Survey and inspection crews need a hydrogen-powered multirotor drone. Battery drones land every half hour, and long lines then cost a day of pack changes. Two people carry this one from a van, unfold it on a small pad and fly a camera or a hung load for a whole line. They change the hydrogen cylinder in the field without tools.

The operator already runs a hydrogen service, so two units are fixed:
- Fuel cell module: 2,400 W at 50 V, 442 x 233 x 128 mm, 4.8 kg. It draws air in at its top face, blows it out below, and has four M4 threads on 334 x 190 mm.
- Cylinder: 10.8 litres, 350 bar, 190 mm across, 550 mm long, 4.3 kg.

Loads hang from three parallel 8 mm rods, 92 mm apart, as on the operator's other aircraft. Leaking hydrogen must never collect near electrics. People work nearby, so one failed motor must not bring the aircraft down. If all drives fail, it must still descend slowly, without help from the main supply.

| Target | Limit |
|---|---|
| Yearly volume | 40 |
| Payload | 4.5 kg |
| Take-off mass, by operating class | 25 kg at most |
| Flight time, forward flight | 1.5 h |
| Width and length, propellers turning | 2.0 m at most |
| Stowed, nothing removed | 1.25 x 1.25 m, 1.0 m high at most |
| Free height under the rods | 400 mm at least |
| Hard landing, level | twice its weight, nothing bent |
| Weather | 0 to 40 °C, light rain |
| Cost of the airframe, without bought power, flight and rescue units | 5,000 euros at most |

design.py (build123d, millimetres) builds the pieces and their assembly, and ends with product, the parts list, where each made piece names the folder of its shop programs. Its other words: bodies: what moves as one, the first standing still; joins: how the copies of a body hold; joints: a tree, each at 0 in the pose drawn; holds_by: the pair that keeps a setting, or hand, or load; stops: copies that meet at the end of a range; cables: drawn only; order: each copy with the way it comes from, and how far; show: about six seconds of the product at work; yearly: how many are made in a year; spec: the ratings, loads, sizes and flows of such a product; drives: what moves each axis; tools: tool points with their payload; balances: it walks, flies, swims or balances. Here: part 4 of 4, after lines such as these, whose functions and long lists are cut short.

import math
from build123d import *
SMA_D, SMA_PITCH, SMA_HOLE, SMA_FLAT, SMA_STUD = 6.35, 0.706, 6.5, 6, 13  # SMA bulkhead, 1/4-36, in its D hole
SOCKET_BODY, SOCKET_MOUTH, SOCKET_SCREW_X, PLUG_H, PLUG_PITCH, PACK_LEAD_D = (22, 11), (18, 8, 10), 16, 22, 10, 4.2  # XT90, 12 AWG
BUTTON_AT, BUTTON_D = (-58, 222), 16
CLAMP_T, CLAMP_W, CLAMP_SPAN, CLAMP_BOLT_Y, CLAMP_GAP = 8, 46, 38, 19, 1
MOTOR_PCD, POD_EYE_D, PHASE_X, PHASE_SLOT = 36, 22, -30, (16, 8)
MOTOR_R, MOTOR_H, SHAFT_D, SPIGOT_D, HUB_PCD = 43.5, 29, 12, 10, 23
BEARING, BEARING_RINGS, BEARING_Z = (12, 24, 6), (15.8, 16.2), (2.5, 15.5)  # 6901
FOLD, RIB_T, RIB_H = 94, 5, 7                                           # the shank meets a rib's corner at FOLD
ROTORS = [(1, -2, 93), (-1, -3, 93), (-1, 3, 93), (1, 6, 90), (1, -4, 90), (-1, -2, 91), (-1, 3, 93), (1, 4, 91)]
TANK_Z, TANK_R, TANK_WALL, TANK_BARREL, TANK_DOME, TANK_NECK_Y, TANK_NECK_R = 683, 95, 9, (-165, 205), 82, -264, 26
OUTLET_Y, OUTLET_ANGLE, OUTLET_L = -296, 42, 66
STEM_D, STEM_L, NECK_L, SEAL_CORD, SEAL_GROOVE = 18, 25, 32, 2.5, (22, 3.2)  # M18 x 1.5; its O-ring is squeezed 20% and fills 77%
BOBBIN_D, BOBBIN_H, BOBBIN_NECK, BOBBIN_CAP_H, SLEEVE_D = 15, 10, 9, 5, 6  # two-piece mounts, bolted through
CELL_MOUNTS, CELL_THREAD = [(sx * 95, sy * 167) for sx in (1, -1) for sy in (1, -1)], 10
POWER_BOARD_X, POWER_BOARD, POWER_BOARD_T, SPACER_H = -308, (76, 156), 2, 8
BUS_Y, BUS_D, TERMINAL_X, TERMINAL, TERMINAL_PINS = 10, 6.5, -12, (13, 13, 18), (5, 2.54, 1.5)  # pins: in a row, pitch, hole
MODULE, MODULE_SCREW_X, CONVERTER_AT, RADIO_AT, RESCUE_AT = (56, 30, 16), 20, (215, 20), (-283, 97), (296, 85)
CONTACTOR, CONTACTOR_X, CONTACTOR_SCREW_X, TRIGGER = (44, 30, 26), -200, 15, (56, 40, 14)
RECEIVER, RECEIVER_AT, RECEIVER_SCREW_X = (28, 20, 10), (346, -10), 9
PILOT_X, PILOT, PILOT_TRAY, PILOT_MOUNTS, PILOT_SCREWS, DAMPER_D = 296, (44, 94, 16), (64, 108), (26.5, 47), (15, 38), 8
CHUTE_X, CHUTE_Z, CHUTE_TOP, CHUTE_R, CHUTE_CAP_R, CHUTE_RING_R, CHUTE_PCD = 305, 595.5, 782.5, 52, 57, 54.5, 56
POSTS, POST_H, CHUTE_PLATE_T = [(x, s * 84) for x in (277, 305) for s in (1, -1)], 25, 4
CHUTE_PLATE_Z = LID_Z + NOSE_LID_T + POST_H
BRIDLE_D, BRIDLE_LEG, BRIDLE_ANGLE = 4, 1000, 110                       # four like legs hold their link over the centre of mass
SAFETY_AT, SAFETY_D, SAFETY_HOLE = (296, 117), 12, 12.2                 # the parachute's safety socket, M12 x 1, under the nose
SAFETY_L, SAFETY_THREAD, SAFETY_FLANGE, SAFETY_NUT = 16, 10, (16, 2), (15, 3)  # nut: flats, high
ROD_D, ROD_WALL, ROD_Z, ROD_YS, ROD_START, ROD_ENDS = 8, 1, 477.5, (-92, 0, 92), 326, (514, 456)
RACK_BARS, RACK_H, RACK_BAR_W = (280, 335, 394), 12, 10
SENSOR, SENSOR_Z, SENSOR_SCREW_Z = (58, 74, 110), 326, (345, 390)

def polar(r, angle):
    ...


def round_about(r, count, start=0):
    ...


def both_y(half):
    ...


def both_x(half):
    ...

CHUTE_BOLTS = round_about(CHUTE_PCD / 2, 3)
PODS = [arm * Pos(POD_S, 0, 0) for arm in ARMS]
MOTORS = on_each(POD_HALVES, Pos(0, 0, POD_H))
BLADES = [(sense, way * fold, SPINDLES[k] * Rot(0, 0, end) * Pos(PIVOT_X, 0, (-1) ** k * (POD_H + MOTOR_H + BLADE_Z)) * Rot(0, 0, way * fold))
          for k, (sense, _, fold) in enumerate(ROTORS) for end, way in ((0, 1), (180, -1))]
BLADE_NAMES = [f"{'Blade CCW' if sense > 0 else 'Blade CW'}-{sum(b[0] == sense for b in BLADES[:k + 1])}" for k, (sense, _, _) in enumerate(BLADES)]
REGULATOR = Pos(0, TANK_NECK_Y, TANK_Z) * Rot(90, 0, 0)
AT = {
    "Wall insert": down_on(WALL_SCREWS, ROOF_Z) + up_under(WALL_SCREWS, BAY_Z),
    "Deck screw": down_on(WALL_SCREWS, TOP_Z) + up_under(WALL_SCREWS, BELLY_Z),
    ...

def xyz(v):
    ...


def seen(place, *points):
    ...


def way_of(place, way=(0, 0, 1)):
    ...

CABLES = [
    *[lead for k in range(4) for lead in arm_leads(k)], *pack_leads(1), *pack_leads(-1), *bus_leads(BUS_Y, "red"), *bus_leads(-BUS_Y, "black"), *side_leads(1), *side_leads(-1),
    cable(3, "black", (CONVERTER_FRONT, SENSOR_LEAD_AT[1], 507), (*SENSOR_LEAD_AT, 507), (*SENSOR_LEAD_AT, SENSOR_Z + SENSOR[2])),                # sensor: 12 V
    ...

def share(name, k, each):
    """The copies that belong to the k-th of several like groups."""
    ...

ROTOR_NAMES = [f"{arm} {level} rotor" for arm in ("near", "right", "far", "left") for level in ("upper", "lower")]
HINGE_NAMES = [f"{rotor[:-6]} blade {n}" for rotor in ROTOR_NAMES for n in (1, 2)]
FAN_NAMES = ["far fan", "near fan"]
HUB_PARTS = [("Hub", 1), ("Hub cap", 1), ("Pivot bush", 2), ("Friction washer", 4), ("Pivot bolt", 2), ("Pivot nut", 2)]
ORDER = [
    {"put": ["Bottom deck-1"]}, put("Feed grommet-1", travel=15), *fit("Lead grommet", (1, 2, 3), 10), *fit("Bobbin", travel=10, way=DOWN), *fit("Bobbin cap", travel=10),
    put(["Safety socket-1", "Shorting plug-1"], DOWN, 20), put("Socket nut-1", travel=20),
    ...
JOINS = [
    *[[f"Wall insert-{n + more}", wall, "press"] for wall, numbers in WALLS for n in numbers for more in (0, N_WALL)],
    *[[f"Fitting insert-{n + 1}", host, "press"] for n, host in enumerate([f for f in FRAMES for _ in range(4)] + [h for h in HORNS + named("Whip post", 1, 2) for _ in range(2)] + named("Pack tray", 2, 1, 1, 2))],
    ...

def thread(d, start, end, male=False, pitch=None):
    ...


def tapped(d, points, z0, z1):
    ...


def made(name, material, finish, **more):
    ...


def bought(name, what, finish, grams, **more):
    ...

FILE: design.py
def standard(finish, **sizes):
    return {name.replace("_", " "): {"bought": size, "finish": finish} for name, size in sizes.items()}


def cased(name, what, grams, screw_x=MODULE_SCREW_X, finish="dark grey paint"):
    return bought(name, what, finish, grams, material="aluminium 6061-T6", threads=tapped(3, both_x([(screw_x, 0)]), 0, 7))


LAMINATE, DECK_LAMINATE, ALLOY, TUBE_ALLOY, NYLON = "phenolic laminate", "carbon fibre laminate", "aluminium 6061-T6", "aluminium 7075-T6", "PA12"
CARBON, HULL_BLACK, ANODISED, GLOSS = "#2b2b2f plastic", "#202024 plastic", "black anodised", "#1c1c21 plastic"
MOTOR = "brushless outrunner motor 8108, 100 rpm/V, 12S, 1200 W peak"
CELL = "hydrogen fuel cell module 2400 W 50 V, with hybrid controller, inlet shut-off valve and two brushless fan motors"
PARACHUTE = "ballistic rescue parachute for 15 to 35 kg"
SAFETY_SET = "parachute safety socket M12 x 1, insulated, with break contact and flagged 3.5 mm shorting plug"
BRIDLE = f"parachute bridle, four aramid legs {BRIDLE_D} x {BRIDLE_LEG} of 8 kN with sewn eyes on a steel link, in a tear-open pouch"
PROPELLER = "folding propeller 30 x 11, carbon-filled polymer, matched and balanced, left or right hand"
CYLINDER = "composite hydrogen cylinder 10.8 L 350 bar, with dome guards"
SMA_THREAD = [thread(SMA_D, (0, 0, 0), (0, 0, -SMA_STUD), True, SMA_PITCH)]
FREE_MIDDLES = [round((RACK_BARS[-1] + 11 + end) / 2) for end in ROD_ENDS]
UNFOLD = {name: -fold for name, (_, fold, _) in zip(HINGE_NAMES, BLADES)}
SPIN = lambda turns: {**{name: 360 * turns * rotor[0] for name, rotor in zip(ROTOR_NAMES, ROTORS)}, **{name: 360 * turns for name in FAN_NAMES}}

product = {
    "name": "Hydrogen fuel cell octocopter",
    "yearly": 40,

    "pieces": {name: piece for entry in [
        *[made(name, DECK_LAMINATE, CARBON) for name in ("Bottom deck", "Top deck")],
        *[made(name, LAMINATE, CARBON) for name in ("Nose lid", "Tail lid", "Side lid", "Controller tray", "Mast doubler")],
        *[made(name, NYLON, HULL_BLACK) for name in ("End wall", "Side wall", "Payload ring", "End frame", "Side frame", "Saddle", "Pack tray", "Mast head", "Left horn", "Right horn", "Whip post", "Rack", "Hanger")],
        made("Cradle half", NYLON, "#38383d plastic"), made("Lens", "PETG", "clear"),
        *[made(name, TUBE_ALLOY, ANODISED) for name in ("Arm tube", "Leg tube", "Mast tube", "Long rod", "Short rod", "Root clamp")],
        *[made(name, ALLOY, ANODISED) for name in ("Leg socket", "Mast socket", "Pod half")], made("Chute plate", TUBE_ALLOY, "dark grey anodised"),
        made("Foot", "rubber EPDM", "black rubber"), made("Saddle pad", "rubber EPDM", "black rubber"),
        made("Power board", "FR4", "green plastic"), made("Lamp board", "FR4", "white plastic"),
        standard("brass", Wall_insert="INSERT M3x6", Fitting_insert="INSERT M3x6", Rack_insert="INSERT M4x6"),
        standard("stainless steel", Deck_screw="ISO7380 M3x8", Socket_screw="ISO7380 M3x6", Unit_screw="ISO7380 M3x8", Damper_screw="ISO7380 M3x5", Spacer_screw="ISO7380 M3x5",
                 Bobbin_screw="ISO7380 M4x25", Rack_bolt="ISO7380 M4x35", Rack_nut="ISO10511 M4", Hanger_screw="ISO7380 M4x20", Terminal_screw="ISO4762 M6x10", Breather_nut="ISO4035 M6",
                 Clamp_bolt="ISO4762 M4x30", Clamp_screw="ISO7380 M4x10", Root_dowel="ISO2338 3x16", Deck_dowel="ISO2338 3x10", Pod_dowel="ISO2338 3x6",
                 Controller_screw="ISO7380 M3x6", Lamp_screw="TAPPING 2.2x6.5", Shaft_screw="ISO7380 M5x10", Motor_screw="ISO7380 M4x8", Hub_screw="ISO4762 M3x14",
                 Knee_bolt="ISO4762 M4x60", Knee_washer="ISO7089 M4", Knee_nut="ISO10511 M4", Leg_bolt="ISO4762 M4x30", Leg_nut="ISO10511 M4", Pier_bolt="ISO4762 M4x16", Pier_nut="ISO10511 M4", Saddle_bolt="ISO4762 M4x35", Saddle_nut="ISO10511 M4",
                 Chute_screw="ISO7380 M4x12", Tie_bolt="ISO4762 M6x60", Tie_washer="ISO7089 M6", Clamp_washer="ISO7089 M4", Ear_shim="ISO7089 M3", Puck_screw="ISO7380 M3x12", Bracket_bolt="ISO7380 M3x12", Bracket_nut="ISO10511 M3",
                 Bearing_outer_ring="BEARING 6901", Bearing_inner_ring="BEARING 6901"),
        standard("blackened steel", Lid_screw="ISO7380 M3x8", Ear_screw="ISO4762 M3x12", Neck_screw="ISO4762 M3x12", Sensor_screw="ISO7380 M4x12"),
        bought("Shaft washer", "washer 5.3 x 15 x 1.5", "stainless steel", 1.8, material="stainless steel 304"),
        bought("Motor base", MOTOR, ANODISED, 36, material=ALLOY, threads=tapped(4, round_about(MOTOR_PCD / 2, 4, 45), 0, 7)),
        bought("Motor stator", MOTOR, "copper", 128, material="copper"),
        bought("Motor bell", MOTOR, ANODISED, 84, material=ALLOY, threads=tapped(3, round_about(HUB_PCD / 2, 4, 45), MOTOR_H, MOTOR_H - 6.5) + tapped(5, [(0, 0)], BEARING_Z[0], BEARING_Z[0] + 10)),
        bought("Blade CCW", PROPELLER, GLOSS, 52), bought("Blade CW", PROPELLER, GLOSS, 52), bought("Hub", PROPELLER, GLOSS, 17), bought("Hub cap", PROPELLER, GLOSS, 9),
        bought("Pivot bush", PROPELLER, "bronze", 1.3, material="phosphor bronze"), bought("Friction washer", PROPELLER, "black plastic", 0.7, material="PTFE"),
        bought("Pivot bolt", PROPELLER, "stainless steel", 3.4, material="stainless steel 304"), bought("Pivot nut", PROPELLER, "stainless steel", 1, material="stainless steel 304"),
        bought("Speed controller", "potted speed controller 60 A 12S, CAN, with 12 V lamp outlet", "#30343c paint", 42, material=ALLOY),
        bought("Fuel cell", CELL, "#3a3b3d plastic", 4680, threads=tapped(4, CELL_MOUNTS, 0, -CELL_THREAD)), bought("Fan", CELL, "black plastic", 60),
        bought("Hydrogen cylinder", CYLINDER, "#6d6478 paint", 3900), bought("Cylinder neck", CYLINDER, "aluminium", 150, material=ALLOY, threads=[thread(STEM_D, (0, 0, SEAL_GROOVE[1]), (0, 0, NECK_L), pitch=1.5)]),
        bought("Dome cap", CYLINDER, "#d22f33 plastic", 80), bought("Shoulder guard", CYLINDER, "#3b3d42 plastic", 50), bought("Base guard", CYLINDER, "#3b3d42 plastic", 120),
        bought("Regulator", "hydrogen regulator 350 bar to 0.9 bar, with pressure sensor", "aluminium", 315, material=ALLOY, threads=[thread(STEM_D, (0, 0, -SEAL_GROOVE[1]), (0, 0, -STEM_L), True, 1.5)]),
        bought("Neck seal", "ORING 18x2.5", "black rubber", 0.6, material="rubber FKM"),
        bought("Cylinder strap", "hook-and-loop cinch strap 20 x 900, with buckle", "#242428 fabric", 22, material="fabric", flexible=True),
        bought("Pack strap", "hook-and-loop cinch strap 20 x 250", "#242428 fabric", 6, material="fabric", flexible=True),
        bought("Battery pack", "lithium polymer pack 12S 44.4 V 1650 mAh 60 C, with XT90 socket, balancer, protection and thermistor", "#27408b plastic", 500),
        bought("Pack fuse", "bolt-down time-lag fuse 58 V 60 A in its covered holder", "black plastic", 30, threads=tapped(3, both_x([(MODULE_SCREW_X, 0)]), 0, 7)),
        bought("Pack socket", "XT90 panel socket 90 A", "#e9b31c plastic", 10, threads=tapped(3, both_x([(SOCKET_SCREW_X, 0)]), 0, -4)), bought("Pack plug", "XT90 anti-spark plug 90 A", "#e9b31c plastic", 9),
        bought("Arm socket", "XT60PW board socket 60 A", "#e9b31c plastic", 4), bought("Arm plug", "XT60 plug 60 A", "#e9b31c plastic", 4),
        bought("Battery plug", "XT90 anti-spark plug 90 A", "#e9b31c plastic", 9), bought("Cell plug", "single-pole plug 200 A, 8 mm, keyed and latched", "black plastic", 15),
        bought("Bus terminal", "board power terminal 250 A, M6, 25 pins", "tinned brass", 22, material="brass C360", threads=tapped(6, [(0, 0)], TERMINAL[2], TERMINAL[2] - 12)),
        bought("Bus lug", "crimp ring lug 8 AWG, M6, sleeved", "copper", 5, material="copper"),
        bought("Button", "latching push button 16 mm, 2 A", "black plastic", 12, threads=[thread(BUTTON_D, (0, 0, 0), (0, 0, -12), True, 1)]),
        bought("Button nut", "panel nut M16 x 1", "brass", 2, material="brass C360", threads=[thread(BUTTON_D, (0, 0, 0), (0, 0, 3), pitch=1)]),
        cased("Contactor", "solid-state contactor 60 V 200 A, with precharge and two fused 5 A taps", 70, CONTACTOR_SCREW_X),
        cased("Converter 5 V", "DC converter 60 V to 5 V 5 A", 40), cased("Converter 12 V", "DC converter 60 V to 12 V 5 A and 5 V 3 A", 40),
        cased("Radio", "data and video radio 12 V 3 W", 45), cased("Command receiver", "command link receiver 5 V 0.5 W", 10, RECEIVER_SCREW_X),
        cased("Parachute trigger", "parachute control module 7.4 V, with its own inertial unit, barometer and charger", 35),
        bought("Rescue battery", "hard-case lithium polymer battery 7.4 V 450 mAh, with balancer, protection and thermistor", "black plastic", 34),
        bought("Rescue strap", "hook-and-loop cinch strap 10 x 130", "#242428 fabric", 1.5, material="fabric", flexible=True),
        bought("Safety socket", SAFETY_SET, "black plastic", 4, threads=[thread(SAFETY_D, (0, 0, 0), (0, 0, -SAFETY_THREAD), True, 1)]), bought("Shorting plug", SAFETY_SET, "red plastic", 4),
        bought("Socket nut", "panel nut M12 x 1", "brass", 2, material="brass C360", threads=[thread(SAFETY_D, (0, 0, 0), (0, 0, SAFETY_NUT[1]), pitch=1)]),
        bought("Flight controller", "flight controller 5 V 3 W, three inertial units and barometer, on its carrier with two supply inputs", "#d9701c plastic", 75, threads=tapped(3, both_y(both_x([PILOT_SCREWS])), 0, 7)),
        bought("Sensor", "mapping camera 12 V 8 W", "#2d2e30 plastic", 380, threads=[thread(4, (0, 0, z - SENSOR_Z), (-9, 0, z - SENSOR_Z)) for z in SENSOR_SCREW_Z]),
        bought("Bobbin", "two-piece anti-vibration mount 15 x 10, M4: base with steel sleeve", "black rubber", 4),
        bought("Bobbin cap", "two-piece anti-vibration mount 15 x 5, M4: cap with steel washer", "black rubber", 2),
        bought("Breather", "breather plug M6", "black plastic", 1, material="PA6", threads=[thread(6, (0, 0, 0), (0, 0, -7), True)]),
        bought("Damper", "anti-vibration bobbin 8 x 10, M3 female", "black plastic", 1.5, threads=tapped(3, [(0, 0)], 0, 4) + tapped(3, [(0, 0)], BOBBIN_H, BOBBIN_H - 4)),
        bought("Board spacer", f"hexagon spacer M3 x {SPACER_H}", "brass", 1.3, material="brass C360", threads=tapped(3, [(0, 0)], 0, SPACER_H)),
        bought("Chute post", f"hexagon spacer M4 x {POST_H}", "aluminium", 2, material=ALLOY, threads=tapped(4, [(0, 0)], 0, POST_H)),
        bought("Hose clip", "P-clip cable clamp for 6 mm hose", "black plastic", 1, material="PA6"),
        bought("Lead grommet", "grommet 4 x 8, for a 1.5 mm panel", "black rubber", 0.4, material="rubber EPDM"),
        bought("Lid grommet", "grommet 4 x 8, for a 3 mm panel", "black rubber", 0.4, material="rubber EPDM"),
        bought("Arm bush", "open tube bush for 30 mm tube", "black plastic", 1, material="PA6"),
        bought("Feed grommet", "oval grommet 36 x 22", "black rubber", 2, material="rubber EPDM"),
        bought("Chute base", PARACHUTE, "#d3321f plastic", 95, threads=tapped(4, CHUTE_BOLTS, CHUTE_PLATE_Z + CHUTE_PLATE_T - CHUTE_Z, CHUTE_PLATE_Z + CHUTE_PLATE_T - CHUTE_Z + 9)),
        bought("Chute canister", PARACHUTE, "#56565b paint", 125), bought("Chute piston", PARACHUTE, "red plastic", 30), bought("Chute cup", PARACHUTE, "orange plastic", 20),
        bought("Canopy", PARACHUTE, "white plastic", 430), bought("Chute cap", PARACHUTE, "#f2dc1e plastic", 35),
        bought("Eye nut", "eye nut M6, eye 16", "stainless steel", 24, material="stainless steel 316", threads=tapped(6, [(0, 0)], 0, 8)),
        bought("Eye strap", f"forged eye strap, two M4 holes {2 * CLAMP_BOLT_Y} apart", "blackened steel", 9, material="stainless steel 316"),
        bought("Bridle pouch", BRIDLE, "#242428 fabric", 45, material="fabric"), bought("Bridle link", BRIDLE, "stainless steel", 8, material="stainless steel 316"),
        bought("Mast antenna", "satellite receiver 5 V with helical antenna and compass, 44 mm", "black plastic", 45), bought("Antenna puck", "satellite receiver puck 5 V with compass, 68 mm", "#35353b plastic", 40),
        bought("Whip antenna", "hinged whip antenna, SMA bulkhead", "black plastic", 22, threads=SMA_THREAD), bought("Stub antenna", "stub antenna, SMA bulkhead", "white plastic", 10, threads=SMA_THREAD),
        bought("Antenna washer", "toothed lock washer for SMA, 1/4 inch", "stainless steel", 0.2, material="stainless steel 304"),
        bought("Antenna nut", "SMA bulkhead nut 1/4-36", "brass", 0.4, material="brass C360", threads=[thread(SMA_D, (0, 0, 0), (0, 0, 2), pitch=SMA_PITCH)]),
    ] for name, piece in entry.items()},
    "bodies": {
        "frame": ["Bottom deck-1"],
        **{rotor: [copy for name, each in (("Motor bell", 1), ("Bearing inner ring", 2), ("Shaft washer", 1), ("Shaft screw", 1), ("Hub screw", 4), *HUB_PARTS)
                   for copy in share(name, k, each)] for k, rotor in enumerate(ROTOR_NAMES)},
        **{hinge: [copy] for hinge, copy in zip(HINGE_NAMES, BLADE_NAMES)},
        **{fan: [f"Fan-{k + 1}"] for k, fan in enumerate(FAN_NAMES)},
    },
    "joins": JOINS,
    "joints": [
        *[{"name": rotor, "type": "hinge", "on": "frame", "moves": rotor, "at": xyz(seen(MOTORS[k], (0, 0, 12))[0]), "axis": way_of(PODS[k // 2])} for k, rotor in enumerate(ROTOR_NAMES)],
        *[{"name": hinge, "type": "hinge", "on": ROTOR_NAMES[k // 2], "moves": hinge, "at": xyz(place.position), "axis": way_of(place), "range": [-FOLD - fold, FOLD - fold],
           "holds_by": [f"Friction washer-{2 * k + 2}", BLADE_NAMES[k]]} for k, (hinge, (_, fold, place)) in enumerate(zip(HINGE_NAMES, BLADES))],
        *[{"name": fan, "type": "hinge", "on": "frame", "moves": fan, "at": xyz(place.position), "axis": [0, 0, 1]} for fan, place in zip(FAN_NAMES, AT["Fan"])],
    ],
    "stops": [{"joint": hinge, "at": end - BLADES[k][1], "between": [BLADE_NAMES[k], f"Hub-{k // 2 + 1}"]} for k, hinge in enumerate(HINGE_NAMES) for end in (-FOLD, FOLD)],
    # At 25 kg a rotor hovers on 1.13 N m at 2300 to 2450 rpm; the 8 kW of cell and packs lift 50 kg. Peak torque is reached at 3500 rpm, under the motors' top speed.
    "drives": [
        *[{"joint": rotor, "by": [f"Motor stator-{k + 1}", f"Motor bell-{k + 1}"], "rated": 1.2, "peak": 2.6, "speed": 24000, "brake": False} for k, rotor in enumerate(ROTOR_NAMES)],
        *[{"joint": fan, "by": ["Fuel cell-1", f"Fan-{k + 1}"], "rated": 0.1, "peak": 0.2, "speed": 30000, "brake": False} for k, fan in enumerate(FAN_NAMES)],
    ],
    # The parachute weights the nose, so the payload goes on the tail rack's free rods or is shared between both racks; either rack bears all of it at 2 g.
    "tools": [{"on": "Rack-2", "at": [-FREE_MIDDLES[1], 0, ROD_Z], "payload_kg": 4.5}],
    "balances": True,
    "cables": CABLES,
    "order": ORDER,
    "show": [{"move": UNFOLD, "seconds": 1.5}, {"light": True, "seconds": 0.3}, {"move": SPIN(1), "seconds": 1.2}, {"move": SPIN(7), "seconds": 3, "steady": True}],
    "spec": {"grams": 22000, "volts": 50, "watts": 2400, "run_hours": 1.5,
             "flows": [{"of": "hydrogen", "bar": 0.9, "bore": 3, "in": [0, TANK_NECK_Y + STEM_L - 2, TANK_Z], "out": xyz(seen(REGULATOR, (*polar(OUTLET_L - 2, -OUTLET_ANGLE), TANK_NECK_Y - OUTLET_Y))[0])}],
             "loads": [{"on": f"{rod}-2", "newtons": 88, "way": [0, 0, -1], "at": [way * x, 0, ROD_Z]} for rod, way, x in zip(("Long rod", "Short rod"), (1, -1), FREE_MIDDLES)]},
}
